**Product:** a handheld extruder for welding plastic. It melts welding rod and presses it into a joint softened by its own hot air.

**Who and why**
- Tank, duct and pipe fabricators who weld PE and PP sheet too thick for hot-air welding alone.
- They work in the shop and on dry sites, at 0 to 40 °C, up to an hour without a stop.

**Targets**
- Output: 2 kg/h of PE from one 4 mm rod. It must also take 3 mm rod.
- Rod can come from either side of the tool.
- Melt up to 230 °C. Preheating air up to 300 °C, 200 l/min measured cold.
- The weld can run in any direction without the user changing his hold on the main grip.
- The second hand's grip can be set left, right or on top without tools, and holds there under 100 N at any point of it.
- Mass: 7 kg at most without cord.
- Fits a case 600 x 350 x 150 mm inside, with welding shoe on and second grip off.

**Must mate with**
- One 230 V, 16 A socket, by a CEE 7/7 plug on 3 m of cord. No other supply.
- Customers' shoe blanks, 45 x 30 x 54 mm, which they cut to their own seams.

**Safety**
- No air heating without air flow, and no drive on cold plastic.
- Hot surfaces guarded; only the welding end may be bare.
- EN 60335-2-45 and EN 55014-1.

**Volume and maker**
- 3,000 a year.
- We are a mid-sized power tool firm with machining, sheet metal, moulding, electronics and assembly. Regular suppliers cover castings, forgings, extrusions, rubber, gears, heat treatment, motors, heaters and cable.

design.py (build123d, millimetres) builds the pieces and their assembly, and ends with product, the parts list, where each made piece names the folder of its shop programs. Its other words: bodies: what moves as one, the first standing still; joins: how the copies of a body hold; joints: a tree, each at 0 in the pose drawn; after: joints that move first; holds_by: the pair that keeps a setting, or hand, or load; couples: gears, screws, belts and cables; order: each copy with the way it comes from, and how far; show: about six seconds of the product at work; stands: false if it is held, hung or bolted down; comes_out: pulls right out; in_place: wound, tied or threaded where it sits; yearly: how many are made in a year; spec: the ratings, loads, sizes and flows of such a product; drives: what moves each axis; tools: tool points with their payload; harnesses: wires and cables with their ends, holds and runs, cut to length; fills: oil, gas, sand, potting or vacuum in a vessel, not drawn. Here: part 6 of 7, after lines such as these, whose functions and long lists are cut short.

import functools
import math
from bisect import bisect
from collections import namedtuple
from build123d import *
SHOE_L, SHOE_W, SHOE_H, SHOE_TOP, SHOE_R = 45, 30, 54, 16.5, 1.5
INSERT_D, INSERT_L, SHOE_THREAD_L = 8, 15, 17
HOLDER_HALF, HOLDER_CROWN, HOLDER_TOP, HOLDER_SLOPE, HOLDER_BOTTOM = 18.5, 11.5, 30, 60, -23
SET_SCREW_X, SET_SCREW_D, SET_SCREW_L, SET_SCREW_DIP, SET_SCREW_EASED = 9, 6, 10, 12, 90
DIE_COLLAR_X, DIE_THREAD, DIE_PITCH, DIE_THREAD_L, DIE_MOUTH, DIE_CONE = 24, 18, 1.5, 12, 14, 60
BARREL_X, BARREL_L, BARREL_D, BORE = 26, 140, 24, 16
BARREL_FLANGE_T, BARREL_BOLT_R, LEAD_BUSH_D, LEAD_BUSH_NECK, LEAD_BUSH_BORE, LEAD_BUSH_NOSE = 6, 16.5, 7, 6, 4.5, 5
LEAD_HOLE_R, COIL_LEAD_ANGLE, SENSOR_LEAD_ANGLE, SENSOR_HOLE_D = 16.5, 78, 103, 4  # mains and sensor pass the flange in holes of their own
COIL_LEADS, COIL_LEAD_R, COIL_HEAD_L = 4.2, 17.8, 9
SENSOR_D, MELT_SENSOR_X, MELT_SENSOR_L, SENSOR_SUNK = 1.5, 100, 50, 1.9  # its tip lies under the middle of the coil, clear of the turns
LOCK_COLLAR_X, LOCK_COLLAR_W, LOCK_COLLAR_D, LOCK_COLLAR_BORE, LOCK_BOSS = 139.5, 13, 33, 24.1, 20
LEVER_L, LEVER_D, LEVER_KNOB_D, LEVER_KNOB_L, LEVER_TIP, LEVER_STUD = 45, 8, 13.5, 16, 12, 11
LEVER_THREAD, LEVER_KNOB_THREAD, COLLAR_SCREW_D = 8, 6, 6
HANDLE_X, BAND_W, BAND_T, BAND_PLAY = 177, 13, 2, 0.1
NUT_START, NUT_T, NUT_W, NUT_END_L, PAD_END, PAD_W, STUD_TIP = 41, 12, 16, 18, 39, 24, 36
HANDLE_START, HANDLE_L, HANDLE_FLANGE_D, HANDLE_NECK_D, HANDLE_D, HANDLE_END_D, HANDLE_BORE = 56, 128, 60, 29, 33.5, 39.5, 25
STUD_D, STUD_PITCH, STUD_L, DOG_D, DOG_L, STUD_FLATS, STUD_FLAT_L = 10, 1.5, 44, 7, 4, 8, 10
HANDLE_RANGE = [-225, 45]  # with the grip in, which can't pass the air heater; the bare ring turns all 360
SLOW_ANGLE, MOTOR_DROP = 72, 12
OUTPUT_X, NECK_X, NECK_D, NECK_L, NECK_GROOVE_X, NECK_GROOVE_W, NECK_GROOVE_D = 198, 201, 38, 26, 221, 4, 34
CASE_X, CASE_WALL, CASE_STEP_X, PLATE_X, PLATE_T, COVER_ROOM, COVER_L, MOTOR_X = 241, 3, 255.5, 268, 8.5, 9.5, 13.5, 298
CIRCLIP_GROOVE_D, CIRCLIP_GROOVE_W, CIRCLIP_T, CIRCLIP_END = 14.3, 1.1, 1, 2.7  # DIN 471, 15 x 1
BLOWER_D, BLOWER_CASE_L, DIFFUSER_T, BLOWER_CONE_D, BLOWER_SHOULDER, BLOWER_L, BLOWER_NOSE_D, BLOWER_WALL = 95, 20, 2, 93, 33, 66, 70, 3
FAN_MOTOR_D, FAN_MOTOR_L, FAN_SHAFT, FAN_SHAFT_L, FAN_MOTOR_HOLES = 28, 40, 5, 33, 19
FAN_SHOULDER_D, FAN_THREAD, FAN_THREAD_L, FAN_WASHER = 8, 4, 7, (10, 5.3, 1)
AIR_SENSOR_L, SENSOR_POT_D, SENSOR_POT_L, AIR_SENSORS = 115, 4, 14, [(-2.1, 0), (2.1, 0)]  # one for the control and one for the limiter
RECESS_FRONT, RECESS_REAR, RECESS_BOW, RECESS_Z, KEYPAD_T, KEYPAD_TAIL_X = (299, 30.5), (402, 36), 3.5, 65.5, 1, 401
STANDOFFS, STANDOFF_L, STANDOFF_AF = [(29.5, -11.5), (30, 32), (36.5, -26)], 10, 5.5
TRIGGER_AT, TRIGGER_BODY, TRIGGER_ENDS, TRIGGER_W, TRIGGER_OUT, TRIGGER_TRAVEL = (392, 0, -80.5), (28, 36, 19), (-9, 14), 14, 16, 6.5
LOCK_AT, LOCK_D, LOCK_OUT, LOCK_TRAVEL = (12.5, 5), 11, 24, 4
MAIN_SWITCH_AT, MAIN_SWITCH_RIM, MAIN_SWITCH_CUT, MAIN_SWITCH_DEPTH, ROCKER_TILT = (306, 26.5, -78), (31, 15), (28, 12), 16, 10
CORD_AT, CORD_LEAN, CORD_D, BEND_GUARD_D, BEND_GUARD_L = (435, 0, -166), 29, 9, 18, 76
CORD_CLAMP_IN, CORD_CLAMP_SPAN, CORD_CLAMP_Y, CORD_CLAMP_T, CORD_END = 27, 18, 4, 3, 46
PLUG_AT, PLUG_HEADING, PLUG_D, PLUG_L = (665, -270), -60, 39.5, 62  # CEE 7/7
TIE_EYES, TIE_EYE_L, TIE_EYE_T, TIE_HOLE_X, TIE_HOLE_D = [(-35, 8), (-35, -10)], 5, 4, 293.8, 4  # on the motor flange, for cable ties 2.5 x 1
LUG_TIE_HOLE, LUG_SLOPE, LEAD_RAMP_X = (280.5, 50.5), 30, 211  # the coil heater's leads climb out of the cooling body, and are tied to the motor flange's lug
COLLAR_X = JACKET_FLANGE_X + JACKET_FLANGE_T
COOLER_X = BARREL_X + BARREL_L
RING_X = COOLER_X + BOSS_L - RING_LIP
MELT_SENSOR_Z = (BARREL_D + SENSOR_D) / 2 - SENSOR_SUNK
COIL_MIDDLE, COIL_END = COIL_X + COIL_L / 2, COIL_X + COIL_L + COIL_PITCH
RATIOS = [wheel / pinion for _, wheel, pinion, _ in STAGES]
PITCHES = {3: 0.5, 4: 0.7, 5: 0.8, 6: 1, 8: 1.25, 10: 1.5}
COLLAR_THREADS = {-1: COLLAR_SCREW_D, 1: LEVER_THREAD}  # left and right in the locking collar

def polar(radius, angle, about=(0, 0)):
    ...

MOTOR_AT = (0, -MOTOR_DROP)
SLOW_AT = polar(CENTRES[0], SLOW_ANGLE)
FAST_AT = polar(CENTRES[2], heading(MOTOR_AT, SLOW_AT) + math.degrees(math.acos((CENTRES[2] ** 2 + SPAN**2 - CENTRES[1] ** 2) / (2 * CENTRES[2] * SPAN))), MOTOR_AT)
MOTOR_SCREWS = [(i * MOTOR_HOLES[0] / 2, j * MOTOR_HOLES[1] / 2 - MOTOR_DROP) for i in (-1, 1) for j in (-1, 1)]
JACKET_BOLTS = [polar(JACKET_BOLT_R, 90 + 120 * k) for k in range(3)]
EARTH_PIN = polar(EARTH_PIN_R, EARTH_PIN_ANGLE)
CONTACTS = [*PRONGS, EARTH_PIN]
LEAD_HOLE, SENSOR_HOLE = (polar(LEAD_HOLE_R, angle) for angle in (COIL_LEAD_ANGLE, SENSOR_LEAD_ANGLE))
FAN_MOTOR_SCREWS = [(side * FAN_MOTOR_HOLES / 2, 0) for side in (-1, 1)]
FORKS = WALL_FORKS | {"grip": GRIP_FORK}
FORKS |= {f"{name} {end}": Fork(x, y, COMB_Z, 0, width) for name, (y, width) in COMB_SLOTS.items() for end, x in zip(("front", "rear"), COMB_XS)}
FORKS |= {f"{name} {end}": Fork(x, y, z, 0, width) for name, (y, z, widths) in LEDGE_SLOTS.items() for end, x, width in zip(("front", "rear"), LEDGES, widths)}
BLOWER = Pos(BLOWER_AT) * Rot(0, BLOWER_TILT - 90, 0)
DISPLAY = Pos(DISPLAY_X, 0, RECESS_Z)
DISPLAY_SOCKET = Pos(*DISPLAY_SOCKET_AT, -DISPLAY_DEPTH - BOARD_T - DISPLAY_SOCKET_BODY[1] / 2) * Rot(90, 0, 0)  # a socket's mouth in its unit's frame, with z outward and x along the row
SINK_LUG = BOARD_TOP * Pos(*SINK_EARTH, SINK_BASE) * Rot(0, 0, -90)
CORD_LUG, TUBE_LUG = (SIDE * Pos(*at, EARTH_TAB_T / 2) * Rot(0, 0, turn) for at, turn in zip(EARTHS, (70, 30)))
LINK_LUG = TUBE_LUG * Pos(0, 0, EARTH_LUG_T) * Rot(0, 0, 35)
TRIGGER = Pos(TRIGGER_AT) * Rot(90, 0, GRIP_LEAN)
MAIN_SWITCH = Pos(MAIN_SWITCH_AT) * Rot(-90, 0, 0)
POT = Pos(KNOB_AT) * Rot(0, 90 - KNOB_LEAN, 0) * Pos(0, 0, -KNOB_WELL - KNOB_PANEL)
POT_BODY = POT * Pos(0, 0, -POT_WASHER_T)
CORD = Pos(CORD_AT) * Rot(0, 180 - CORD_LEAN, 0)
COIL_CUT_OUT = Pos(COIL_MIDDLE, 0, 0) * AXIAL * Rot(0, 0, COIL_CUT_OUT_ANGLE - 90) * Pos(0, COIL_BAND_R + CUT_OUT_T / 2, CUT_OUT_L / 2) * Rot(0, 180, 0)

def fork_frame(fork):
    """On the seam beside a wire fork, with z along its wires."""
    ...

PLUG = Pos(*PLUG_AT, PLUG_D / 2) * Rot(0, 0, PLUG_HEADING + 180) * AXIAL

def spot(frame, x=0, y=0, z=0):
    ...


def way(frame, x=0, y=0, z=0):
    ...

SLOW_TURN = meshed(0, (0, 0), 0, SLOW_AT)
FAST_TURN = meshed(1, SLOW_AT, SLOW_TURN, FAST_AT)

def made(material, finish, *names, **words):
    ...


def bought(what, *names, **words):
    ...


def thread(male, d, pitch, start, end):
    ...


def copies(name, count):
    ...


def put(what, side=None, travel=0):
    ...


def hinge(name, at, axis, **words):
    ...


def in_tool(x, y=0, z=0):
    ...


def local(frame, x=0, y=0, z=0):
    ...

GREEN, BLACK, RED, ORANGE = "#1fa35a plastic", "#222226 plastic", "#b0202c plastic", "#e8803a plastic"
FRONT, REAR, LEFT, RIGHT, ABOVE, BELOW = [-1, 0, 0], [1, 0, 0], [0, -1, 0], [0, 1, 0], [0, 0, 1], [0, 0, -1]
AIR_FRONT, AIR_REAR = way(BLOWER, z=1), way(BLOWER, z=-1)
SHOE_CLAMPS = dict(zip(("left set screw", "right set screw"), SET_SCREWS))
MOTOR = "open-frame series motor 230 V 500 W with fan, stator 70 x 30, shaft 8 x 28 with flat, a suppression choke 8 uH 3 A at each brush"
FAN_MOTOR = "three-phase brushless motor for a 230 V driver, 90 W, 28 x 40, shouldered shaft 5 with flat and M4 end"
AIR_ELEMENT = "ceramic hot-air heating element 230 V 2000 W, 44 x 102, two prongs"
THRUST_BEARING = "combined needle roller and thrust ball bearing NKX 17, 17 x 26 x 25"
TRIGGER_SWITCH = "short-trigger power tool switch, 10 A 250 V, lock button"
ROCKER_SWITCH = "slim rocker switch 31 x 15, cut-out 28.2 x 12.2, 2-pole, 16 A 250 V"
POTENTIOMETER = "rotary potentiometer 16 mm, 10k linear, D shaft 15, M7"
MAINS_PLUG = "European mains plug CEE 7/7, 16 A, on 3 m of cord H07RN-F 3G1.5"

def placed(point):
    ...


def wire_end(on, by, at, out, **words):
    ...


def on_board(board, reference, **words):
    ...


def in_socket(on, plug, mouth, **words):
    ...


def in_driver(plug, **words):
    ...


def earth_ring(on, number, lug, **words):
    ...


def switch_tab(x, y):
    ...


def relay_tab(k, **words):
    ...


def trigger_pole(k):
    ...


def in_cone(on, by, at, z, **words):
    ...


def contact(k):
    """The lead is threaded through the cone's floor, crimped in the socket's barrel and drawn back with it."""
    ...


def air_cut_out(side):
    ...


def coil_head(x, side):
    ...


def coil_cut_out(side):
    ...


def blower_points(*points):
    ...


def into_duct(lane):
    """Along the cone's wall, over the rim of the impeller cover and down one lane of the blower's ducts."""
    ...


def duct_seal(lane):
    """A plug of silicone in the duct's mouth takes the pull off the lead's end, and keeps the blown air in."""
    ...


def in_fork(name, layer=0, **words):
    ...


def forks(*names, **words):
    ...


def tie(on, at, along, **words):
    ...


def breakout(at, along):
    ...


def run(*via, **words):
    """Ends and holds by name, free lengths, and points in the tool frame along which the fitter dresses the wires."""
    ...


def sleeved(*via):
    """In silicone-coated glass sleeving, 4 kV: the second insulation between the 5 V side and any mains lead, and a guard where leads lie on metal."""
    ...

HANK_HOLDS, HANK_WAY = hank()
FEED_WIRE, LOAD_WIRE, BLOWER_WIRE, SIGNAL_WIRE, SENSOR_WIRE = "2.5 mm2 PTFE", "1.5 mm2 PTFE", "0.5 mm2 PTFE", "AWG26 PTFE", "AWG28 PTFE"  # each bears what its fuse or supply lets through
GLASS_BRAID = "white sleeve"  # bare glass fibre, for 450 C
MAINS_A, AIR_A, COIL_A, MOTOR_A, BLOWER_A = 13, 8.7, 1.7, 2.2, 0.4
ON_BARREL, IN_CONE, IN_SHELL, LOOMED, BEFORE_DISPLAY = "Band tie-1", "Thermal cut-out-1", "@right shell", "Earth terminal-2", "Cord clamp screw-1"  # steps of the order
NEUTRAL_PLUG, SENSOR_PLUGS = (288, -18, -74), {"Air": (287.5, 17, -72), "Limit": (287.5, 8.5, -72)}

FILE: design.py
# The cores go round the trigger switch and along the keel. The earth core has the most slack, so it is the last to tear off.
CORD_HARNESS = {
    "name": "Cord",
    "after": "Earth terminal-1",
    "ends": {
        "plug": {"on": "Plug-1", "by": "mould", "at": list(local(PLUG, z=PLUG_L)), "out": way(PLUG, z=1)},
        "strip": {"by": "strip", "at": spot(CORD, z=-CORD_END), "along": way(CORD, z=-1)},
        "live": switch_tab(1, 1),
        "neutral": switch_tab(1, -1),
        "earth": earth_ring("Motor flange-1", 1, CORD_LUG),
    },
    "holds": {
        "clamp": {"by": "Cord clamp-1", "at": spot(CORD, z=-CORD_CLAMP_IN), "along": way(CORD, z=-1), "after": "Cord clamp-1"},
        "guard": {"by": "Bend guard-1", "at": spot(CORD, z=BEND_GUARD_L - 6), "along": way(CORD, z=1)},
        **HANK_HOLDS,
        **forks("cord rear", "cord front"),
    },
    "runs": [
        {"via": ["clamp", CORD_CLAMP_IN + BEND_GUARD_L - 6, "guard", 340, *HANK_WAY, "plug"]},
        {"via": ["clamp", CORD_END - CORD_CLAMP_IN, "strip"]},
        run("strip", 138, (409.7, 2.5, -118.5), (407.3, 3.8, -102.5), (427.5, 1.5, -98.8), (420.3, 0, -54.3), (394, -1, -57.5), (374, 5.5, -58), "cord rear", 24, "cord front"),
        run("cord front", 57, (328, 5.5, -58.5), (324.5, -18.5, -68), (313, -18.5, -81.5), "live"),
        run("cord front", 56, (328, 5.5, -58), (325, -19, -60), (313, -18.5, -74.5), "neutral"),
        run("cord front", 83, (328, 5.5, -58), (326, -27, -53.5), (309, -27, -53), (308.5, -5.4, -51), "earth"),
    ],
    "cables": [{"kind": "3x1.5 rubber cable H07RN-F", "d": CORD_D, "from": "plug", "to": "strip", "cores": [["L_CORD", "L", "L", "brown", MAINS_A], ["N_CORD", "N", "N", "blue", MAINS_A], ["PE", "PE", "PE", "green-yellow", 0]]}],
    "wires": [["L_CORD", "strip.L", "live.1", "1.5 mm2 brown", MAINS_A], ["N_CORD", "strip.N", "neutral.1", "1.5 mm2 blue", MAINS_A], ["PE", "strip.PE", "earth.1", "1.5 mm2 green-yellow"]],
}

# From the power board's terminals down the motor's left side, tied to the motor flange, and out to switches, relay and blower driver.
MAINS_LOOM = {
    "name": "Mains loom",
    "after": LOOMED,
    "ends": {
        "mains": on_board("Power", "J1"),
        "air": on_board("Power", "J2"),
        "motor": on_board("Power", "J4"),
        "blower": on_board("Power", "J5"),
        "live": switch_tab(-1, 1),
        "neutral": switch_tab(-1, -1),
        "relay": relay_tab(1),
        "element": {"by": "bullet", "at": placed(NEUTRAL_PLUG), "out": ABOVE, "mates": "Air heater neutral.plug"},
        "driver": in_driver("JST VH 2"),
        "trigger in": trigger_pole(1),
        "trigger out": trigger_pole(0),
        "upper field": wire_end("Motor coils-1", "lead", (311, 0, 17.4), ABOVE),
        "lower field": wire_end("Motor coils-1", "lead", (311, 10, -39.6), BELOW),
        "sink": earth_ring("Heat sink-1", 3, SINK_LUG, after="Earth terminal-3"),
        "earth": earth_ring("Motor flange-1", 2, LINK_LUG),
    },
    "holds": {
        "right": breakout((302, 14, 26), LEFT),
        "middle": breakout((303, -16, 24), LEFT),
        **{name: tie("Motor flange-1", (MOTOR_X + 3.7, *at), BELOW) for name, at in zip(("upper eye", "lower eye"), TIE_EYES)},
        "keel": breakout((302, -32, -34), [0, 0.4, -0.9]),
        **forks("driver feed", "trigger front", "trigger rear", "sink earth front"),
    },
    "runs": [
        run("sink", 6, "sink earth front", 49, (305, 36.5, 45), (297, 34, 38), (298, 26, 28), "right"),
        run("motor", 29, (294.5, 28, 40.7), (295, 24, 28), "right"),
        run("right", 22, (307, 5, 26), "upper field"),
        run("right", 30, (303, 0, 24.5), "middle", 28, (302.5, -29, 20), "upper eye"),
        sleeved("upper eye", 18, "lower eye", 25, "keel"),
        run("air", 35, (294.8, 0, 40.7), (295, 0, 29.5), (303, -5, 25), "middle"),
        run("mains", 46, (293.5, -14, 40.7), (294.5, -28, 29), (301, -35, 19), "upper eye"),
        run("blower", 37, (297, -28, 40.7), (299, -37, 24), "upper eye"),
        run("keel", 56, (302, -22, -56), (299, -17.5, -81.5), "live"),
        run("keel", 49, (299, -22, -55), (299, -16.5, -74.5), "neutral"),
        run("keel", 46, (304, -24, -48), (304.5, -17, -60), (303, -6.2, -60.3), "earth"),
        run("keel", 34, (297, -25, -45), (290, -19.5, -52), "element"),
        run("keel", 68, (305, -21, -54), (306, -13, -70), (306, -7, -84), "relay"),
        run("keel", 97, (298, -22, -52), (293, -13, -68), (292.5, -8, -84), (289, 0, -96), (288, 12, -107), "driver feed", 62, (286, 18, -127), (283, 19, -140), (279, 18, -156), (283, 9, -162), "driver"),
        run("keel", 71, (306, -22, -45), (316, -4, -49.5), (329, 13.5, -57), "trigger front", 24, "trigger rear"),
        run("lower field", 39, (315, 11.5, -50), (328, 13.5, -57), "trigger front"),
        run("trigger rear", 34, (376, 13.5, -57), (392, 6, -54.6), "trigger out"),
        run("trigger rear", 39, (386, 14, -55.5), (397.4, 6, -54.2), "trigger in"),
    ],
    "wires": [
        ["L_IN", "live.1", "mains.2", f"{FEED_WIRE} brown", MAINS_A],
        ["N", "neutral.1", "mains.1", f"{FEED_WIRE} blue", MAINS_A],
        ["AIR", "air.1", "relay.1", f"{LOAD_WIRE} red", AIR_A],
        ["N", "air.2", "element.1", f"{LOAD_WIRE} blue", AIR_A],
        ["MOTOR_OUT", "motor.1", "trigger in.1", f"{LOAD_WIRE} orange", MOTOR_A],
        ["MOTOR_FIELD", "trigger out.1", "lower field.1", f"{LOAD_WIRE} black", MOTOR_A],
        ["N", "motor.2", "upper field.1", f"{LOAD_WIRE} blue", MOTOR_A],
        ["L_AUX", "blower.1", "driver.1", f"{BLOWER_WIRE} brown", BLOWER_A],
        ["N", "blower.2", "driver.2", f"{BLOWER_WIRE} blue", BLOWER_A],
        ["PE", "earth.1", "sink.1", f"{LOAD_WIRE} green-yellow"],
    ],
}

# The air unit's five leads are threaded bare through the blower's ducts, and get their terminals and plugs afterwards.
AIR_HEATER_LIVE = {
    "name": "Air heater live",
    "after": IN_CONE,
    "ends": {"cut-out": air_cut_out(-1), "relay": relay_tab(0, after=IN_SHELL, fitted_in_place=True)},
    "holds": {"duct": duct_seal(2)},
    "runs": [run("cut-out", 77, *blower_points((15.5, -2, 46), (21, -15, 41.5)), *into_duct(2), "duct", 59, (274, -26.5, -102), (290, -13, -93), (300, -10, -86), (310, -9, -87.5), "relay")],
    "wires": [["AIR_SAFE", "relay.1", "cut-out.1", f"{LOAD_WIRE} red", AIR_A]],
}

AIR_HEATER_NEUTRAL = {
    "name": "Air heater neutral",
    "after": IN_CONE,
    "ends": {"element": contact(0), "plug": {"by": "bullet", "at": placed(NEUTRAL_PLUG), "out": BELOW, "mates": "Mains loom.element", "after": LOOMED, "fitted_in_place": True}},
    "holds": {"duct": duct_seal(1)},
    "runs": [run("element", 74, *blower_points((*CONTACTS[0], 38.5)), *into_duct(1), "duct", 44, (272, -28.5, -104), (287, -18, -108), "plug")],
    "wires": [["N", "plug.1", "element.1", f"{LOAD_WIRE} blue", AIR_A]],
}

AIR_HEATER_EARTH = {
    "name": "Air heater earth",
    "after": IN_CONE,
    "ends": {"tube": contact(2), "earth": earth_ring("Motor flange-1", 4, TUBE_LUG, after="Earth terminal-4", fitted_in_place=True)},
    "holds": {"duct": duct_seal(0)},
    "runs": [run("tube", 57, *blower_points((*EARTH_PIN, 38.5)), *into_duct(0), "duct", 78, (270, -30.5, -106), (283, -20, -114), (284, -10, -96), (293.5, -5.4, -70), "earth")],
    "wires": [["PE", "earth.1", "tube.1", f"{LOAD_WIRE} green-yellow"]],
}

AIR_CUT_OUT_LINK = {
    "name": "Air cut-out link",
    "after": IN_CONE,
    "ends": {"cut-out": air_cut_out(1), "element": contact(1)},
    "runs": [run("cut-out", 44, *blower_points((15.5, 2, 42), (16, 20, 40), (*CONTACTS[1], 38.5)), "element")],
    "wires": [["AIR_ELEMENT", "cut-out.1", "element.1", f"{LOAD_WIRE} red", AIR_A]],
}

# Under the lead cover, through the lead bush and over the gearbox; the sleeve is pushed on from behind before the ferrules are crimped.
COIL_HEATER_LEADS = {
    "name": "Coil heater leads",
    "after": ON_BARREL,
    "ends": {"cut-out": coil_cut_out(-1), "coil": wire_end("Coil heater-1", "lead", coil_head(COIL_END, -1), REAR), "board": on_board("Power", "J3", after=IN_SHELL, fitted_in_place=True)},
    "holds": {
        "nose": breakout((COLLAR_X - LEAD_BUSH_NOSE - 3, *polar(LEAD_HOLE_R + 0.6, COIL_LEAD_ANGLE)), [1, 0, -0.18]),
        "sleeve": breakout((COOLER_X + 6, 2.8, 17), REAR),
        "lug": tie("Motor flange-1", (LUG_TIE_HOLE[0] + 1.5, 0, 58), [1, 0, -0.2]),
    },
    "runs": [
        run("cut-out", 39, (127, *polar(COIL_LEAD_R, 56)), (141, *polar(COIL_LEAD_R + 0.4, 73)), "nose", cover=GLASS_BRAID),
        run("coil", 20, (141, *polar(COIL_LEAD_R + 0.4, 82)), "nose", cover=GLASS_BRAID),
        run("nose", 23, (COLLAR_X, *LEAD_HOLE), (COOLER_X, *LEAD_HOLE), "sleeve"),
        sleeved("sleeve", 127, (RING_X + 1, 2.8, 17), (209, 2.6, 31), (218, 1, 34.5), (226, -7, 39.5), (240, -12, 46.5), (254, -12, 55), (270, -2, 60.5), "lug"),
        run("lug", 37, (288.5, 2, 57.5), (296.3, 12, 58), (295.6, 14, 40.7), "board"),
    ],
    "wires": [["COIL", "board.1", "cut-out.1", f"{LOAD_WIRE} white", COIL_A], ["N", "board.2", "coil.1", f"{LOAD_WIRE} blue", COIL_A]],
}

COIL_CUT_OUT_LINK = {
    "name": "Coil cut-out link",
    "after": ON_BARREL,
    "ends": {"cut-out": coil_cut_out(1), "coil": wire_end("Coil heater-1", "weld", coil_head(COIL_END - COIL_HEAD_L, 1), FRONT)},
    "runs": [{"via": ["cut-out", 8.3, "coil"], "cover": GLASS_BRAID}],  # the sleeve is slid over the weld
    "wires": [["COIL_ELEMENT", "cut-out.1", "coil.1", f"{LOAD_WIRE} white", COIL_A]],
}

# Twisted type J wire, in a hole of its own through collar and barrel flange.
MELT_SENSOR_LEAD = {
    "name": "Melt sensor lead",
    "after": "Melt sensor-1",
    "ends": {"sensor": wire_end("Melt sensor-1", "lead", (MELT_SENSOR_X + MELT_SENSOR_L, 0, MELT_SENSOR_Z), REAR, pitch=0.8), "board": on_board("Control", "J13", after=IN_SHELL, fitted_in_place=True)},
    "holds": forks("melt sensor front", "melt sensor rear", after=IN_SHELL),
    "runs": [
        sleeved("sensor", 215, (COLLAR_X - 1, *SENSOR_HOLE), (COOLER_X, *SENSOR_HOLE), (RING_X, -3, 16), (208, -3, 29.3), (217, -5, 34), (226, -14, 37), (240, -18, 43), (254, -19, 51), (270, -17, 55), (283, -7, 63.5), (291, 14, 63.5), (300, 28, 60), (308, 36, 58.5), "melt sensor front", 69, "melt sensor rear"),
        run("melt sensor rear", 15, (391, 37, 59.5), (392.5, 34, 60), (390.5, 32.3, 58), "board"),
    ],
    "wires": [["MELT_TC+", "sensor.1", "board.1", f"{SENSOR_WIRE} black", 0], ["MELT_TC-", "sensor.2", "board.2", f"{SENSOR_WIRE} white", 0]],
}

THERMOCOUPLE_K = [("TC+", "green"), ("TC-", "white")]  # twisted type K wire all the way to the board, in the colours of IEC 60584-3


def sensor_plug(name, side, mate, **words):
    """The two sensors are alike and stand side by side, so either may take either plug."""
    return {"by": "JST SM 2", "at": placed(SENSOR_PLUGS[name]), "out": way(fork_frame(FORKS["air sensors"]), z=side), "row": RIGHT, "mates": mate, "after": IN_SHELL, **words}


def air_sensor_lead(k, name, over_lid, across_web, lengths):
    in_blower, in_web, to_plug = lengths
    return {
        "name": f"{name} sensor lead",
        "after": f"Air sensor-{k + 1}",
        "ends": {
            "sensor": in_cone(f"Air sensor-{k + 1}", "lead", AIR_SENSORS[k], BLOWER_L - BLOWER_WALL - SENSOR_POT_L, pitch=0.8),
            "plug": sensor_plug(name, -1, f"Signal loom.{name.lower()} sensor", fitted_in_place=True),
        },
        "holds": {"duct": duct_seal(3 + k), "fork": in_fork("air sensors", k, after=IN_SHELL)},
        "runs": [sleeved("sensor", in_blower, *blower_points(*over_lid), *into_duct(3 + k), "duct", in_web, *across_web, "fork"), run("fork", to_plug, "plug")],
        "wires": [[f"{name.upper()}_{net}", f"sensor.{pin}", f"plug.{pin}", f"{SENSOR_WIRE} {colour}", 0] for pin, (net, colour) in enumerate(THERMOCOUPLE_K, 1)],
    }


AIR_SENSOR_LEADS = [
    air_sensor_lead(0, "Air", [(1, -4, 44), (12, -10, 46), (24, -17, 44)], [(273, -21, -99), (274, -6, -108), (278, 14.5, -107)], (85, 56, 14)),
    air_sensor_lead(1, "Limit", [(7, -1, 43.5), (17, -3, 40.5), (27, -13, 40.5)], [(273, -18, -97.5), (275, -4, -104), (278.8, 11, -104)], (83, 46, 14)),
]

KNOB_WIRES = [("+5V", "red"), ("KNOB", "yellow"), ("GND", "black")]
SPEED_WIRES = [("BLOWER_SPEED", "violet"), ("BLOWER_TACHO", "grey"), ("+5V", "red"), ("GND", "black")]

# Pressed into the right shell's forks, and plugged or soldered, before that shell goes on.
SIGNAL_LOOM = {
    "name": "Signal loom",
    "after": "@potentiometer",
    "ends": {
        "limit": on_board("Control", "J6", keyed="a marker sleeve; a swap with J7 does no harm"),
        "air": on_board("Control", "J7", keyed="a marker sleeve; a swap with J6 does no harm"),
        "knob": on_board("Control", "J8"),
        "speed": on_board("Control", "J9"),
        "relay": on_board("Control", "J12"),
        **{f"{name.lower()} sensor": sensor_plug(name, 1, f"{name} sensor lead.plug") for name in SENSOR_PLUGS},
        "coil plus": relay_tab(2),
        "coil minus": relay_tab(3),
        "pot": wire_end("Potentiometer-1", "solder", local(POT_BODY, 17.5, 0, -3.5), way(POT_BODY, x=1), row=RIGHT, pitch=5),
        "driver": in_driver("JST XH 4"),
    },
    "holds": {
        "right": breakout((410, 20, 51), LEFT),
        "left": breakout((410, -4, 52), LEFT),
        **forks("signals rear", "signals front", "flank", "bilge", "neck", "web"),
        "relay branch": breakout((356, 38.5, 53), REAR),
    },
    "runs": [
        run("right", 25, (407, 13, 56), (400, 11, 60.5), "limit"),
        run("right", 24, "left"),
        run("left", 23, (406, -10, 57), (400, -11, 60.5), "air"),
        run("left", 29, (407, -15, 56), (400, -19, 60.5), "knob"),
        run("left", 36, (408, -20, 53), (400, -28, 60), "speed"),
        run("relay", 26, (374, 31.5, 61), (367, 32, 61), (363, 35.5, 54), "relay branch"),
        sleeved("right", 35, (407.5, 33, 50.5), (398, 38, 51.5), "signals rear", 30, "relay branch", 38, "signals front", 64, (304, 39, 49), (298, 39.5, 36), "flank", 36, "bilge", 57, (308, 28, -52), (322, 16, -63), "neck", 50, (322, 14, -96), (322.5, 14, -110), "web"),
        sleeved("bilge", 33, (298, 29, -47), (292.5, 19, -53.5), "air sensor"),
        sleeved("bilge", 39, (298, 27, -45), (293, 11, -52), "limit sensor"),
        run("neck", 28, (323, 7, -86), (315, 4.5, -89), "coil plus"),
        run("neck", 28, (323, 9.5, -87), (315, 9, -89), "coil minus"),
        run("web", 27, (326, 11, -134), (330, 5, -138), "pot"),
        run("web", 20, "driver"),
    ],
    "wires": [
        *[[f"{name.upper()}_{net}", f"{name} sensor.{pin}", f"{name}.{pin}", f"{SENSOR_WIRE} {colour}", 0] for name in ("air", "limit") for pin, (net, colour) in enumerate(THERMOCOUPLE_K, 1)],
        *[[net, f"knob.{k}", f"pot.{k}", f"{SIGNAL_WIRE} {colour}", 0.001] for k, (net, colour) in enumerate(KNOB_WIRES, 1)],
        *[[net, f"speed.{k}", f"driver.{k}", f"{SIGNAL_WIRE} {colour}", 0.01] for k, (net, colour) in enumerate(SPEED_WIRES, 1)],
        ["RELAY_FEED", "relay.1", "coil plus.1", "AWG22 PTFE pink", 0.11],
        ["RELAY", "relay.2", "coil minus.1", "AWG22 PTFE grey", 0.11],
    ],
}

BLOWER_MOTOR_LEADS = {
    "name": "Blower motor leads",
    "after": IN_SHELL,
    "ends": {"motor": wire_end("Blower motor-1", "lead", local(BLOWER, 0, -FAN_MOTOR_D / 2, 6 - FAN_MOTOR_L), LEFT, row=AIR_REAR, pitch=1.5), "driver": in_driver("Micro-Fit 2x2")},
    "runs": [run("motor", 41, (282, -21, -146), (277, -18, -157), (280, -9, -162), "driver")],
    "wires": [[f"PHASE_{phase}", f"motor.{k}", f"driver.{k}", f"{BLOWER_WIRE} {colour}", BLOWER_A] for k, (phase, colour) in enumerate(zip("UVW", ("brown", "black", "grey")), 1)],
}

DISPLAY_WIRES = [("+5V", "red"), ("LCD_CS", "orange"), ("LCD_RST", "yellow"), ("LCD_A0", "violet"), ("LCD_SCL", "grey"), ("LCD_SDA", "white"), ("GND", "black")]
# Display lead and keypad tail are plugged while the panel is held beside its opening; their slack then lies in loops.
DISPLAY_LEAD = {
    "name": "Display lead",
    "after": BEFORE_DISPLAY,
    "ends": {"board": on_board("Control", "J10"), "display": in_socket("Display-1", "JST ZH 7", DISPLAY * DISPLAY_SOCKET)},
    "runs": [run("display", 62, (375, -2, 54), (382, -9, 53), (388.5, -2, 53.5), (389.5, 14, 57.5), (395.5, 24, 58.2), "board")],
    "wires": [[net, f"board.{k}", f"display.{k}", f"{SENSOR_WIRE} {colour}", 0.08] for k, (net, colour) in enumerate(DISPLAY_WIRES, 1)],
}

KEYPAD_TAIL = {
    "name": "Keypad tail",
    "after": BEFORE_DISPLAY,
    "ends": {"keypad": wire_end("Keypad-1", "lead", (KEYPAD_TAIL_X, 0, RECESS_Z), BELOW, row=RIGHT), "board": on_board("Control", "J11")},
    "runs": [run("keypad", 81, (401, 0, 60), (406, 0, 44), (424, 0, 43), (424, 0, 35), (402.5, 0, 37), (402.5, 0, 48.2), "board")],
    "cables": [{"kind": "FFC 5-way 1.0 pitch", "from": "keypad", "to": "board", "amps": 0.001}],
}

HARNESSES = [CORD_HARNESS, MAINS_LOOM, AIR_HEATER_LIVE, AIR_HEATER_NEUTRAL, AIR_HEATER_EARTH, AIR_CUT_OUT_LINK, COIL_HEATER_LEADS, COIL_CUT_OUT_LINK, BLOWER_MOTOR_LEADS]
HARNESSES += [SIGNAL_LOOM, *AIR_SENSOR_LEADS, MELT_SENSOR_LEAD, DISPLAY_LEAD, KEYPAD_TAIL]

product = {
    "name": "Handheld plastic welding extruder",
    "yearly": 3000,
    "stands": False,
    "pieces": {
        **made("PA6-GF30 V0", GREEN, "Left shell", "Right shell"),
        **made("TPE", "#303032 plastic", "Left grip skin", "Right grip skin"),
        **made("PA6-GF30 V0", BLACK, "Nose cover", "Side panel", "Blower case", "Diffuser", "Impeller", "Cord clamp"),
        **made("PA6-GF30", BLACK, "Side handle"),
        **made("ABS", BLACK, "Air knob"),
        **made("PA6-GF30", RED, "Left rod inlet", "Right rod inlet"),
        **made("PPS-GF40", BLACK, "Insulating ring", "Blower cone"),
        **made("PTFE", "#f6f6f3 plastic", "Shoe", "Lead bush"),
        **made("stainless steel 304", "grey stainless steel", "Shoe holder"),  # it grows as the die and its set screws do, and its threads keep their strength at 350 C
        **made("aluminium A356", "aluminium", "Left cooling body", "Right cooling body"),
        **made("aluminium A380", "aluminium", "Gear housing", "Motor flange"),
        **made("aluminium 6061-T6", "aluminium", "Bearing plate", "Impeller spacer"),
        **made("aluminium 6061-T6", "nickel", "Collar"),
        **made("aluminium 6063-T6", "black anodised aluminium", "Thrust pad"),
        **made("stainless steel 304", "stainless steel", "Handle ring"),
        **made("stainless steel 304", "stainless steel", "Handle nut", threads=[thread(False, STUD_D, STUD_PITCH, (-NUT_START - NUT_T, 0, 0), (-NUT_START, 0, 0))]),
        **made("stainless steel 304", "stainless steel", "Locking collar", threads=[thread(False, d, PITCHES[d], (side * LOCK_BOSS, 0, 0), (side * BARREL_D / 2, 0, 0)) for side, d in COLLAR_THREADS.items()]),
        **made("stainless steel 304", "stainless steel", "Preheat hood", "Jacket", "Jacket ring", "Baffle", "Jacket flange", "Elbow", "Elbow cap", "Heater tube", "Heater flange", "Heater guard", "Tube clamp", "Heater band"),
        **made("stainless steel 303", "stainless steel", "Die", threads=[thread(True, DIE_THREAD, DIE_PITCH, (0, 0, BARREL_X + DIE_THREAD_L), (0, 0, BARREL_X + 2 * DIE_PITCH))]),
        **made("stainless steel 303", "stainless steel", "Locking lever", threads=[thread(True, d, PITCHES[d], (0, 0, start), (0, 0, end)) for d, start, end in ((LEVER_THREAD, 0, LEVER_TIP), (LEVER_KNOB_THREAD, LEVER_L + LEVER_STUD, LEVER_L))]),
        **made("nitriding steel 31CrMoV9", "steel", "Barrel", threads=[thread(False, DIE_THREAD, DIE_PITCH, (0, 0, 0), (0, 0, DIE_THREAD_L + 1.5 * DIE_PITCH))]),
        **made("nitriding steel 31CrMoV9", "steel", "Extruder screw", "Motor pinion"),
        **made("tool steel O1", "steel", "Feed sleeve"),
        **made("alloy steel 42CrMo4", "zinc steel", "Handle stud", threads=[thread(True, STUD_D, STUD_PITCH, (0, 0, DOG_L), (0, 0, HANDLE_START - STUD_TIP + STUD_PITCH))]),  # from quenched and tempered bar
        **made("case-hardening steel 16MnCr5", "steel", "Output shaft", "Output wheel", "Slow pinion shaft", "Slow wheel", "Fast pinion shaft", "Fast wheel"),
        **made("phosphor bronze", "silver", "Contact sleeve", flexible=True),  # its fingers, 0.8 thick, are drawn unsprung
        **made("silicone", "#d9c7a8 plastic", "Heater gasket"),
        **made("rubber EPDM", "black rubber", "Bend guard", "Cold air hose"),
        **made("FR4", "green plastic", "Power board", "Control board"),
        **made("PA6-GF30 V0", BLACK, "Display frame"),
        **made("aluminium 6063-T6", "black anodised aluminium", "Heat sink"),
        **made("PA6-GF30 V0", BLACK, "Air guide", "Impeller cover"),
        **made("stainless steel 304", "stainless steel", "Lead cover", "Front guard"),
        **made("PC", "clear", "Display window"),
        **bought("TAPPING 3.5x16", "Shell screw", "Nose screw", "Blower screw", "Flange screw", finish="zinc steel"),
        **bought("TAPPING 3.5x25", "Rear shell screw"),
        **bought("TAPPING 3.5x38", "Long shell screw", "Blower mounting screw"),
        **bought("TAPPING 2.2x6.5", "Display screw"),
        **bought("TAPPING 2.9x9.5", "Panel screw", finish="zinc steel"),
        **bought("TAPPING 2.9x13", "Cord clamp screw"),
        # The screws of motor, gearbox, cooling body, blower motor and heat sink have a locking patch, DIN 267-28.
        **bought("ISO4762 M3x16", "Clamp screw", finish="stainless steel"),
        **bought("ISO4762 M4x10", "Jacket screw", finish="stainless steel"),
        **bought("ISO4762 M4x16", "Motor screw"),
        **bought("ISO4762 M4x20", "Barrel bolt", "Shoe screw"),
        **bought("ISO4762 M4x30", "Gearbox screw"),
        **bought("ISO4762 M5x25", "Cross bolt"),
        **bought("ISO7380 M3x5", "Hood screw", finish="stainless steel"),
        **bought("ISO7380 M3x6", "Heat sink screw", "Triac screw", "Standoff screw", finish="zinc steel"),
        **bought("ISO7380 M3x8", "Blower motor screw"),
        **bought("ISO7380 M4x8", "Earth screw", finish="zinc steel"),
        **bought("ring terminal DIN 46234, M4, 1.5 mm2", "Earth terminal", material="copper", finish="nickel", grams=0.8),
        **bought("serrated lock washer DIN 6798 A 4.3", "Earth lock washer", material="spring steel", finish="zinc steel", grams=0.14),
        **bought("ISO4026 M6x10", "Holder set screw", finish="stainless steel"),  # fitted with nickel anti-seize paste, 4 N m
        **bought("ISO4026 M6x6", "Collar set screw", finish="stainless steel"),
        **bought("ISO7089 M5", "Impeller washer", finish="zinc steel"),
        **bought("ISO10511 M4", "Impeller nut", finish="zinc steel"),
        **bought("ISO4032 M3", "Clamp nut", finish="brass"),
        **bought("ISO2338 4x8", "Earth pin", material="stainless steel 304", finish="stainless steel"),
        **bought("ISO2338 3x20", "Gearbox dowel"),
        **bought("ISO2338 4x10", "Neck pin"),
        **bought("parallel key DIN6885 A 5 x 5 x 12, steel C45", "Output key", material="steel C45", finish="bright steel", grams=2.14),
        **bought("parallel key DIN6885 A 4 x 4 x 14, steel C45", "Sleeve key", material="steel C45", finish="bright steel", grams=1.64),
        **bought("parallel key DIN6885 A 3 x 3 x 8, steel C45", "Slow key", material="steel C45", finish="bright steel", grams=0.5),
        **bought("parallel key DIN6885 A 2 x 2 x 6, steel C45", "Fast key", material="steel C45", finish="bright steel", grams=0.17),
        **bought("shaft circlip DIN 471 15 x 1, groove 14.3 x 1.1", "Output circlip", material="spring steel", finish="blackened spring steel", grams=0.72),
        **bought("wave spring washer for bearing 608, 21.6 x 17.8 x 0.3, 30 N", "Slow wave washer", material="spring steel", finish="bright steel", grams=0.28, flexible=True),
        **bought("wave spring washer for bearing 626, 18.6 x 15.3 x 0.25, 25 N", "Fast wave washer", material="spring steel", finish="bright steel", grams=0.17, flexible=True),
        **bought("rotary shaft seal 8 x 16 x 7, type A, FKM", "Motor shaft seal", material="rubber FKM", finish="black rubber", grams=2),
        **bought("sealing ring G 25 x 32 x 4, single lip, FKM", "Output shaft seal", material="rubber FKM", finish="black rubber", grams=2),
        **bought("O-ring 7.5 x 1.5, FKM", "Shank O-ring", material="rubber FKM", finish="black rubber", grams=0.1),
        **bought("O-ring 43 x 2, FKM", "Collar O-ring", material="rubber FKM", finish="black rubber", grams=0.8),
        **bought("slotted threaded bush, M8 outside, M4 inside, 15 long", "Shoe insert", material="stainless steel 303", finish="stainless steel", grams=3.8, threads=[thread(True, INSERT_D, PITCHES[INSERT_D], (0, 0, -INSERT_L), (0, 0, 0)), thread(False, 4, PITCHES[4], (0, 0, 0), (0, 0, -INSERT_L))]),
        **bought("BEARING 6003", "Output bearing outer", "Output bearing inner"),
        **bought("BEARING 608", "Countershaft bearing outer", "Countershaft bearing inner"),
        **bought("BEARING 626", "Tail bearing outer", "Tail bearing inner"),
        **bought(THRUST_BEARING, "Thrust bearing ring", material="bearing steel 100Cr6", finish="steel", grams=43),
        **bought(THRUST_BEARING, "Thrust bearing washer", material="bearing steel 100Cr6", finish="steel", grams=10),
        **bought(MOTOR, "Motor frame", material="silicon steel", finish="grey steel", grams=427, threads=[thread(False, 4, 0.7, (y, z + MOTOR_DROP, 0), (y, z + MOTOR_DROP, 10)) for y, z in MOTOR_SCREWS]),
        **bought(MOTOR, "Motor coils", material="copper", finish="copper", grams=135),
        **bought(MOTOR, "Brush choke", material="ferrite", finish="copper", grams=2.3),
        **bought(MOTOR, "Motor armature", material="steel", finish="steel", grams=388),
        **bought(FAN_MOTOR, "Blower motor", material="steel", finish="zinc steel", grams=95, threads=[thread(False, 3, 0.5, (*at, 0), (*at, -6)) for at in FAN_MOTOR_SCREWS]),
        **bought(FAN_MOTOR, "Blower motor shaft", material="steel", finish="steel", grams=11, threads=[thread(True, FAN_THREAD, PITCHES[FAN_THREAD], (0, 0, FAN_SHAFT_L + FAN_THREAD_L), (0, 0, FAN_SHAFT_L))]),
        **bought("coiled tubular heater 230 V 400 W in an earthed steel sheath 2.2 thick, bore 24 x 52", "Coil heater", material="stainless steel", finish="blackened steel", grams=70),
        **bought(AIR_ELEMENT, "Air element", material="ceramic", finish="#e6dfd0 plastic", grams=227),
        **bought(AIR_ELEMENT, "Element prongs", material="brass", finish="nickel", grams=3),
        **bought("bimetal thermal cut-out in a ceramic case, opens at 150 C, 250 V 10 A, 20 x 7.5 x 3.8", "Thermal cut-out", material="ceramic", finish="white ceramic", grams=1.5),
        **bought("bimetal thermal cut-out in a ceramic case, opens at 320 C, 250 V 5 A, 20 x 7.5 x 3.8", "Coil cut-out", material="ceramic", finish="white ceramic", grams=1.5),
        **bought("stainless steel ball-lock cable tie 4.6 x 0.25 x 150", "Band tie", material="stainless steel 304", finish="stainless steel", grams=1.6),
        **bought("sheathed thermocouple J, 1.5 x 50, insulated junction", "Melt sensor", material="stainless steel", finish="stainless steel", grams=1),
        **bought("sheathed thermocouple K, 1.5 x 115, insulated junction, pot 4 x 14", "Air sensor", material="stainless steel", finish="stainless steel", grams=2),
        **bought("flexible mica sheet 0.5, 108 x 145, rolled", "Mica tube", material="mica", finish="#b9a77c plastic", grams=16),
        **bought("rigid mica tube 44 x 2, cut to 5.8", "Element stop ring", material="mica", finish="#b9a77c plastic", grams=3),
        **bought("potted driver module for a sensorless brushless motor, 230 V 0.5 A, isolated speed input and tacho output, 50 x 30 x 22, with JST VH, JST XH and Micro-Fit headers", "Blower driver", material="epoxy", finish=BLACK, grams=48),
        **bought("power relay G2R-1A-T, contact 10 A 250 V, coil 5 V, quick-connect tabs", "Safety relay", material="PBT", finish=BLACK, grams=20),
        **bought("fluted cylindrical knob 13.5 x 16, M6", "Lever knob", material="bakelite", finish=BLACK, grams=3, threads=[thread(False, LEVER_KNOB_THREAD, PITCHES[LEVER_KNOB_THREAD], (0, 0, 0), (0, 0, LEVER_STUD + 1))]),  # fitted with thread locker
        **bought("triac BTA16-600BW, 16 A 600 V, TO-220 with insulated tab", "Triac", material="epoxy", finish=BLACK, grams=2.3),
        **bought("screw terminal block for circuit boards, 9 poles at 5.08, 16 A 300 V", "Triac terminal", material="PA6 V0", finish="green plastic", grams=11),
        **bought("stacking pin header, 2 x 4 at 2.54, 10 between the boards", "Stacking header", material="PBT-GF30 V0", finish=BLACK, grams=0.8),
        **bought("hexagon standoff 5.5 x 10, M3 inside", "Standoff", material="brass C360", finish="brass", grams=1.7, threads=[thread(False, 3, PITCHES[3], (0, 0, 0), (0, 0, STANDOFF_L))]),
        **bought("membrane keypad, six keys, 5 V", "Keypad", material="PET", finish="#38383a plastic", grams=7),
        **bought("backlit chip-on-glass graphic LCD module 128 x 64, 77 x 53 x 5, 5 V, with JST ZH header", "Display", material="glass", finish="#c2c4b8 plastic", grams=30),
        **bought(TRIGGER_SWITCH, "Trigger switch", material="PA6", finish=BLACK, grams=24),
        **bought(TRIGGER_SWITCH, "Trigger", material="PA6", finish=ORANGE, grams=4),
        **bought(TRIGGER_SWITCH, "Lock button", material="PA6", finish=ORANGE, grams=0.8),
        **bought(ROCKER_SWITCH, "Main switch", material="PA6", finish=BLACK, grams=8),
        **bought(ROCKER_SWITCH, "Main switch rocker", material="PA6", finish=BLACK, grams=1),
        **bought(POTENTIOMETER, "Potentiometer", material="zinc steel", finish="zinc steel", grams=6.5, threads=[thread(True, 7, 0.75, (0, 0, 1), (0, 0, 7))]),
        **bought(POTENTIOMETER, "Potentiometer shaft", material="aluminium", finish="aluminium", grams=1.3),
        **bought("plain washer DIN 125 A 7.4, 7.4 x 14 x 1.6", "Potentiometer washer", material="steel", finish="zinc steel", grams=1.4),
        **bought("panel nut M7 x 0.75", "Potentiometer nut", material="brass", finish="nickel", grams=0.8, threads=[thread(False, 7, 0.75, (0, 0, 0), (0, 0, 2))]),
        **bought(MAINS_PLUG, "Plug", material="PVC", finish=BLACK, grams=38),
        **bought(MAINS_PLUG, "Plug contacts", material="brass", finish="nickel", grams=7),
    },
    "bodies": {
        "frame": ["Gear housing-1"],
        "screw": ["Extruder screw-1", "Shank O-ring-1", "Output shaft-1", "Output wheel-1", "Output key-1", "Output circlip-1", "Thrust bearing washer-1", "Output bearing inner-1"],
        "slow shaft": ["Slow pinion shaft-1", "Slow wheel-1", "Slow key-1", *copies("Countershaft bearing inner", 2)],
        "fast shaft": ["Fast pinion shaft-1", "Fast wheel-1", "Fast key-1", "Countershaft bearing inner-3", "Tail bearing inner-1"],
        "armature": ["Motor armature-1", "Motor pinion-1"],
        "blower": ["Blower motor shaft-1", *copies("Impeller", 2), "Impeller spacer-1", "Impeller washer-1", "Impeller nut-1"],
        "shoe": ["Shoe holder-1", "Shoe-1", "Preheat hood-1", *copies("Shoe insert", 2), *copies("Shoe screw", 2), *copies("Hood screw", 2)],
        "left set screw": ["Holder set screw-1"],
        "right set screw": ["Holder set screw-2"],
        "handle swing": ["Handle ring-1", "Handle nut-1", "Thrust pad-1"],
        "handle twist": ["Side handle-1", "Handle stud-1"],
        "locking lever": ["Locking lever-1", "Lever knob-1"],
        "trigger": ["Trigger-1"],
        "lock button": ["Lock button-1"],
        "main switch": ["Main switch rocker-1"],
        "air knob": ["Potentiometer shaft-1", "Air knob-1"],
    },
    "joins": [
        ["Left grip skin-1", "Left shell-1", "overmould"],
        ["Right grip skin-1", "Right shell-1", "overmould"],
        ["Side handle-1", "Handle stud-1", "overmould"],
        *[[f"{side} rod inlet-1", "Nose cover-1", "press"] for side in ("Left", "Right")],  # and shut in between the wall and the cooling body
        *[["Keypad-1", name, "glue"] for name in ("Display frame-1", "Display window-1")],  # self-adhesive
        ["Display window-1", "Display frame-1", "glue"],  # a closed bead of clear silicone
        *[[f"{side} cooling body-1", "Gear housing-1", "clamp"] for side in ("Left", "Right")],
        *[[f"{name}-1", "Jacket-1", "weld"] for name in ("Jacket ring", "Baffle", "Jacket flange", "Elbow")],  # TIG
        *[[f"{name}-1", "Heater flange-1", "weld"] for name in ("Heater tube", "Earth pin", "Heater guard")],  # TIG
        ["Lead cover-1", "Jacket-1", "weld"],  # spot welds on the lands between the slots
        ["Elbow cap-1", "Elbow-1", "weld"],  # TIG
        ["Front guard-1", "Jacket ring-1", "weld"],  # TIG
        ["Handle nut-1", "Handle ring-1", "weld"],  # TIG
        ["Tube clamp-1", "Heater tube-1", "clamp"],
        ["Lead bush-1", "Barrel-1", "press"],
        ["Coil heater-1", "Barrel-1", "press"],
        *[[tie, name, "tie"] for tie in copies("Band tie", 2) for name in ("Heater band-1", "Coil cut-out-1")],
        ["Melt sensor-1", "Barrel-1", "glue"],  # bedded in heat-conducting ceramic cement for 800 C
        *[[name, "Blower cone-1", "glue"] for name in copies("Air sensor", 2)],  # potted in high-temperature silicone
        *[["Shank O-ring-1", name, "press"] for name in ("Extruder screw-1", "Output shaft-1")],
        ["Triac terminal-1", "Power board-1", "solder"],
        *[["Stacking header-1", name, "solder"] for name in ("Power board-1", "Control board-1")],
        ["Main switch-1", "Right shell-1", "snap"],
        *[[name, "Gear housing-1", "press"] for name in ("Output shaft seal-1", "Thrust bearing ring-1", "Output bearing outer-1", *copies("Neck pin", 2), *copies("Gearbox dowel", 2))],  # the m6 pins are drawn at their nominal size
        ["Motor shaft seal-1", "Motor flange-1", "press"],
        ["Output circlip-1", "Output shaft-1", "snap"],
        *[[name, "Output shaft-1", "press"] for name in ("Output wheel-1", "Output bearing inner-1")],
        *[[name, "Slow pinion shaft-1", "press"] for name in ("Slow wheel-1", *copies("Countershaft bearing inner", 2))],
        *[[name, "Fast pinion shaft-1", "press"] for name in ("Fast wheel-1", "Countershaft bearing inner-3", "Tail bearing inner-1")],
        ["Motor pinion-1", "Motor armature-1", "glue"],  # retaining compound; the flat drives
        *[[name, "Blower motor shaft-1", "press"] for name in copies("Impeller", 2)],  # a light fit that only centres them: the flat drives, the nut holds
        *[[name, "Blower cone-1", "press"] for name in copies("Contact sleeve", 3)],
        *[[name, pin, "press"] for name, pin in zip(copies("Contact sleeve", 3), ("Element prongs-1", "Element prongs-1", "Earth pin-1"))],  # plugged into spring fingers
        *[["Cold air hose-1", name, "press"] for name in ("Blower cone-1", "Nose cover-1")],
        ["Thermal cut-out-1", "Blower cone-1", "press"],  # and shut in by the element
        ["Air knob-1", "Potentiometer shaft-1", "press"],  # pushed on against spring fingers
    ],
    "joints": [
        hinge("screw", in_tool(NECK_X), REAR),
        hinge("slow shaft", in_tool(CASE_X, *SLOW_AT), REAR),
        hinge("fast shaft", in_tool(PLATE_X, *FAST_AT), REAR),
        hinge("armature", in_tool(MOTOR_X, *MOTOR_AT), REAR),
        hinge("blower", spot(BLOWER), AIR_FRONT),
        hinge("shoe", in_tool(SET_SCREW_X), REAR, after=dict.fromkeys(SHOE_CLAMPS, SET_SCREW_EASED), holds_by=["Holder set screw-1", "Die-1"]),
        *[{"name": name, "type": "screw", "on": "shoe", "moves": name, "at": spot(place, z=HOLDER_HALF), "axis": way(place, z=1), "pitch": PITCHES[SET_SCREW_D], "range": [0, 360 * math.ceil((SET_SCREW_L + 2) / PITCHES[SET_SCREW_D])], "comes_out": True} for name, place in SHOE_CLAMPS.items()],
        hinge("handle swing", in_tool(HANDLE_X), REAR, range=HANDLE_RANGE, after={"handle twist": 360}, holds_by=["Thrust pad-1", "Collar-1"]),
        {"name": "handle twist", "type": "screw", "on": "handle swing", "moves": "handle twist", "at": in_tool(HANDLE_X, -NUT_START), "axis": LEFT, "pitch": STUD_PITCH, "range": [0, 360 * math.ceil((NUT_START + NUT_T - STUD_TIP) / STUD_PITCH)], "comes_out": True},
        {"name": "locking lever", "type": "screw", "on": "frame", "moves": "locking lever", "at": in_tool(LOCK_COLLAR_X, LOCK_BOSS), "axis": RIGHT, "pitch": PITCHES[LEVER_THREAD], "range": [0, 360 * math.ceil((LOCK_BOSS - BARREL_D / 2) / PITCHES[LEVER_THREAD])], "comes_out": True},
        {"name": "trigger", "type": "slide", "on": "frame", "moves": "trigger", "at": spot(TRIGGER), "axis": way(TRIGGER, x=1), "range": [0, TRIGGER_TRAVEL], "holds_by": "hand"},  # a spring inside the switch returns it
        {"name": "lock button", "type": "slide", "on": "frame", "moves": "lock button", "at": spot(TRIGGER, *LOCK_AT, 10), "axis": RIGHT, "range": [0, LOCK_TRAVEL], "after": {"trigger": TRIGGER_TRAVEL}, "holds_by": "hand"},  # inside the switch it latches the pulled trigger
        hinge("main switch", spot(MAIN_SWITCH, z=1), BELOW, range=[0, 2 * ROCKER_TILT], holds_by=["Main switch rocker-1", "Main switch-1"]),
        hinge("air knob", spot(POT), way(POT, z=-1), range=[0, 300], holds_by=["Potentiometer shaft-1", "Potentiometer-1"]),
    ],
    "couples": [
        {"follows": "slow shaft", "drive": "screw", "ratio": -RATIOS[0], "between": ["Slow pinion shaft-1", "Output wheel-1"]},
        {"follows": "fast shaft", "drive": "slow shaft", "ratio": -RATIOS[1], "between": ["Fast pinion shaft-1", "Slow wheel-1"]},
        {"follows": "armature", "drive": "fast shaft", "ratio": -RATIOS[2], "between": ["Motor pinion-1", "Fast wheel-1"]},
    ],
    "drives": [
        # 0.19 N m at 15,000 rpm through 74.7 : 1 at 92%
        {"joint": "screw", "by": ["Motor frame-1", "Motor armature-1"], "rated": 13, "peak": 20, "speed": 1200, "brake": False},
        # 14,000 rpm: two stages give 2.6 kPa, which sends 270 l/min through the heated holder and 75 through the cooling body
        {"joint": "blower", "by": ["Blower motor-1", "Blower motor shaft-1"], "rated": 0.04, "peak": 0.08, "speed": 84000, "brake": False},
    ],
    "fills": [{"in": "Gear housing-1", "of": "lithium grease", "litres": 0.02}],
    "tools": [{"on": "Shoe-1", "at": in_tool(-SHOE_L), "payload_kg": 0}],  # the melt's outlet; it carries no work
    # Mains, 230 V 13 A: plug, cord, two-pole main switch, the power board's J1, its 16 A fuse and its X capacitor.
    # Earth: the cord's goes to a screw of its own in the motor flange's tab; from a second screw leads run to the heater tube's pin and to the heat sink,
    # whose screws earth that board's Y capacitors.
    # Air element, 8.7 A: first triac, J2, safety relay and thermal cut-out, red leads. Coil heater, 1.7 A: second triac, J3 and coil cut-out, white leads.
    # Motor, 2.2 A: third triac, overload shunt, J4, trigger switch, field coils and brush chokes, orange and black leads.
    # Blower, 0.4 A: 1 A fuse, J5 and driver, brown lead, and three phases on to its motor. Every neutral is blue. The triacs' own legs stand in J6.
    # Logic, 5 V 0.3 A: from the power board's isolated supply through the stacking header to the control board. Its sockets take the two air sensors (J6, J7),
    # potentiometer (J8), blower speed and tacho (J9), display (J10), keypad (J11), relay coil (J12) and melt sensor (J13); all that pass mains leads are sleeved.
    # The relay has two switches in its coil's circuit. The limiter, with an air sensor of its own and no processor, opens one at 380 C and
    # keeps it open until the mains is switched off; the processor opens the other when the blower's tacho stops.
    "harnesses": HARNESSES,
    "order": [
        put("Gear housing-1"),
        put("Neck pin-1", LEFT, 40),
        put("Neck pin-2", RIGHT, 40),
        put(["Thrust bearing ring-1", "Thrust bearing washer-1"], FRONT, 40),
        put("Output shaft seal-1", FRONT, 20),
        put(["Output bearing outer-1", "Output bearing inner-1"], REAR, 50),
        put("Slow wave washer-1", REAR, 50),
        put("Output shaft-1", FRONT, 70),  # a tube backs the 6003's inner ring
        {"put": ["Output key-1"], "path": [[0, 6, 0], [35, 0, 0]]},
        # The countershafts get their bearings on the bench, pressed by the inner rings, and slide into their seats by hand.
        {"group": "slow shaft", "steps": [
            put("Slow pinion shaft-1"),
            put("Slow key-1", [0, *polar(1, SLOW_TURN)], 10),
            put("Slow wheel-1", REAR, 30),
            *[put([f"Countershaft bearing outer-{k}", f"Countershaft bearing inner-{k}"], side, 20) for k, side in ((1, FRONT), (2, REAR))],
            put("Output wheel-1", [0, *polar(-1, SLOW_ANGLE)], 25),
        ]},
        put("@slow shaft", REAR, 50),  # with the output wheel in mesh, on which alone the press bears
        {"put": ["Output circlip-1"], "path": [[CIRCLIP_END, 0, 0], [0, *polar(-5, SLOW_ANGLE)], [25, 0, 0]]},
        put(copies("Gearbox dowel", 2), REAR, 30),
        put("Bearing plate-1", REAR, 40),
        {"group": "fast shaft", "steps": [
            put("Fast pinion shaft-1"),
            put(["Countershaft bearing outer-3", "Countershaft bearing inner-3"], REAR, 30),
            put("Fast key-1", [0, *polar(1, FAST_TURN)], 10),
            put("Fast wheel-1", REAR, 30),
            put(["Tail bearing outer-1", "Tail bearing inner-1"], REAR, 20),
        ]},
        put("@fast shaft", REAR, 40),
        {"group": "motor", "steps": [
            put(["Motor frame-1", "Motor coils-1", "Motor armature-1", *copies("Brush choke", 2)]),
            {"group": "motor flange", "steps": [put("Motor flange-1"), put("Motor shaft seal-1", REAR, 20)]},
            put("@motor flange", FRONT, 40),
            put(copies("Motor screw", 4), FRONT, 45),
            put("Fast wave washer-1", FRONT, 30),
            put("Motor pinion-1", FRONT, 25),
        ]},
        put("@motor", REAR, 40),
        put(copies("Gearbox screw", 4), REAR, 160),
        put("Left cooling body-1", LEFT, 50),
        put("Right cooling body-1", RIGHT, 50),
        put(copies("Cross bolt", 2), LEFT, 60),
        {"group": "feed sleeve", "steps": [put("Feed sleeve-1"), put("Sleeve key-1", BELOW, 10)]},
        put("@feed sleeve", FRONT, 170),
        put("Barrel-1", FRONT, 150),
        put("Lead bush-1", FRONT, 150),
        {"group": "nose", "steps": [put("Nose cover-1"), *[{"put": [f"{name} rod inlet-1"], "path": [[0, inward, 0], [90, 0, 0]]} for name, inward in (("Left", 25), ("Right", -25))]]},
        put("@nose", FRONT, 280),
        put("Insulating ring-1", FRONT, 200),
        put("Collar O-ring-1", FRONT, 180),
        {"group": "handle ring", "steps": [put("Handle ring-1"), put("Handle nut-1", REAR, 25)]},
        {"group": "collar", "steps": [put("Collar-1"), put("@handle ring", REAR, 25), put("Thrust pad-1", REAR, 25)]},
        put("@collar", FRONT, 180),
        put(copies("Barrel bolt", 4), FRONT, 170),
        {"put": ["Melt sensor-1"], "path": [[0, 0, 3], [-40, 0, 0]]},
        put("Locking collar-1", FRONT, 140),
        put("Collar set screw-1", LEFT, 45),
        put("Coil heater-1", FRONT, 120),
        put("Heater band-1", FRONT, 110),

        put("Coil cut-out-1", way(COIL_CUT_OUT, y=1), 30),
        {"put": copies("Band tie", 2), "in_place": "tied"},
        {"group": "screw", "steps": [put("Extruder screw-1"), put("Shank O-ring-1", REAR, 10)]},
        put("@screw", FRONT, 200),
        put("Die-1", FRONT, 25),
        {"group": "jacket", "steps": [put("Jacket-1"), put("Baffle-1", FRONT, 55), put("Lead cover-1", REAR, 90), put("Jacket ring-1", FRONT, 15), put("Jacket flange-1", REAR, 15), put("Elbow-1", BELOW, 20), put("Elbow cap-1", AIR_REAR, 10), put("Front guard-1", FRONT, 90)]},
        put("@jacket", FRONT, 180),
        *[{"put": [f"Jacket screw-{k + 1}"], "path": [[-16, 0, 0], [0, 3 * y, 3 * z]]} for k, (y, z) in enumerate(JACKET_BOLTS)],
        put("Locking lever-1", RIGHT, 45),
        put("Lever knob-1", RIGHT, 20),
        put("Cold air hose-1", BELOW, 40),
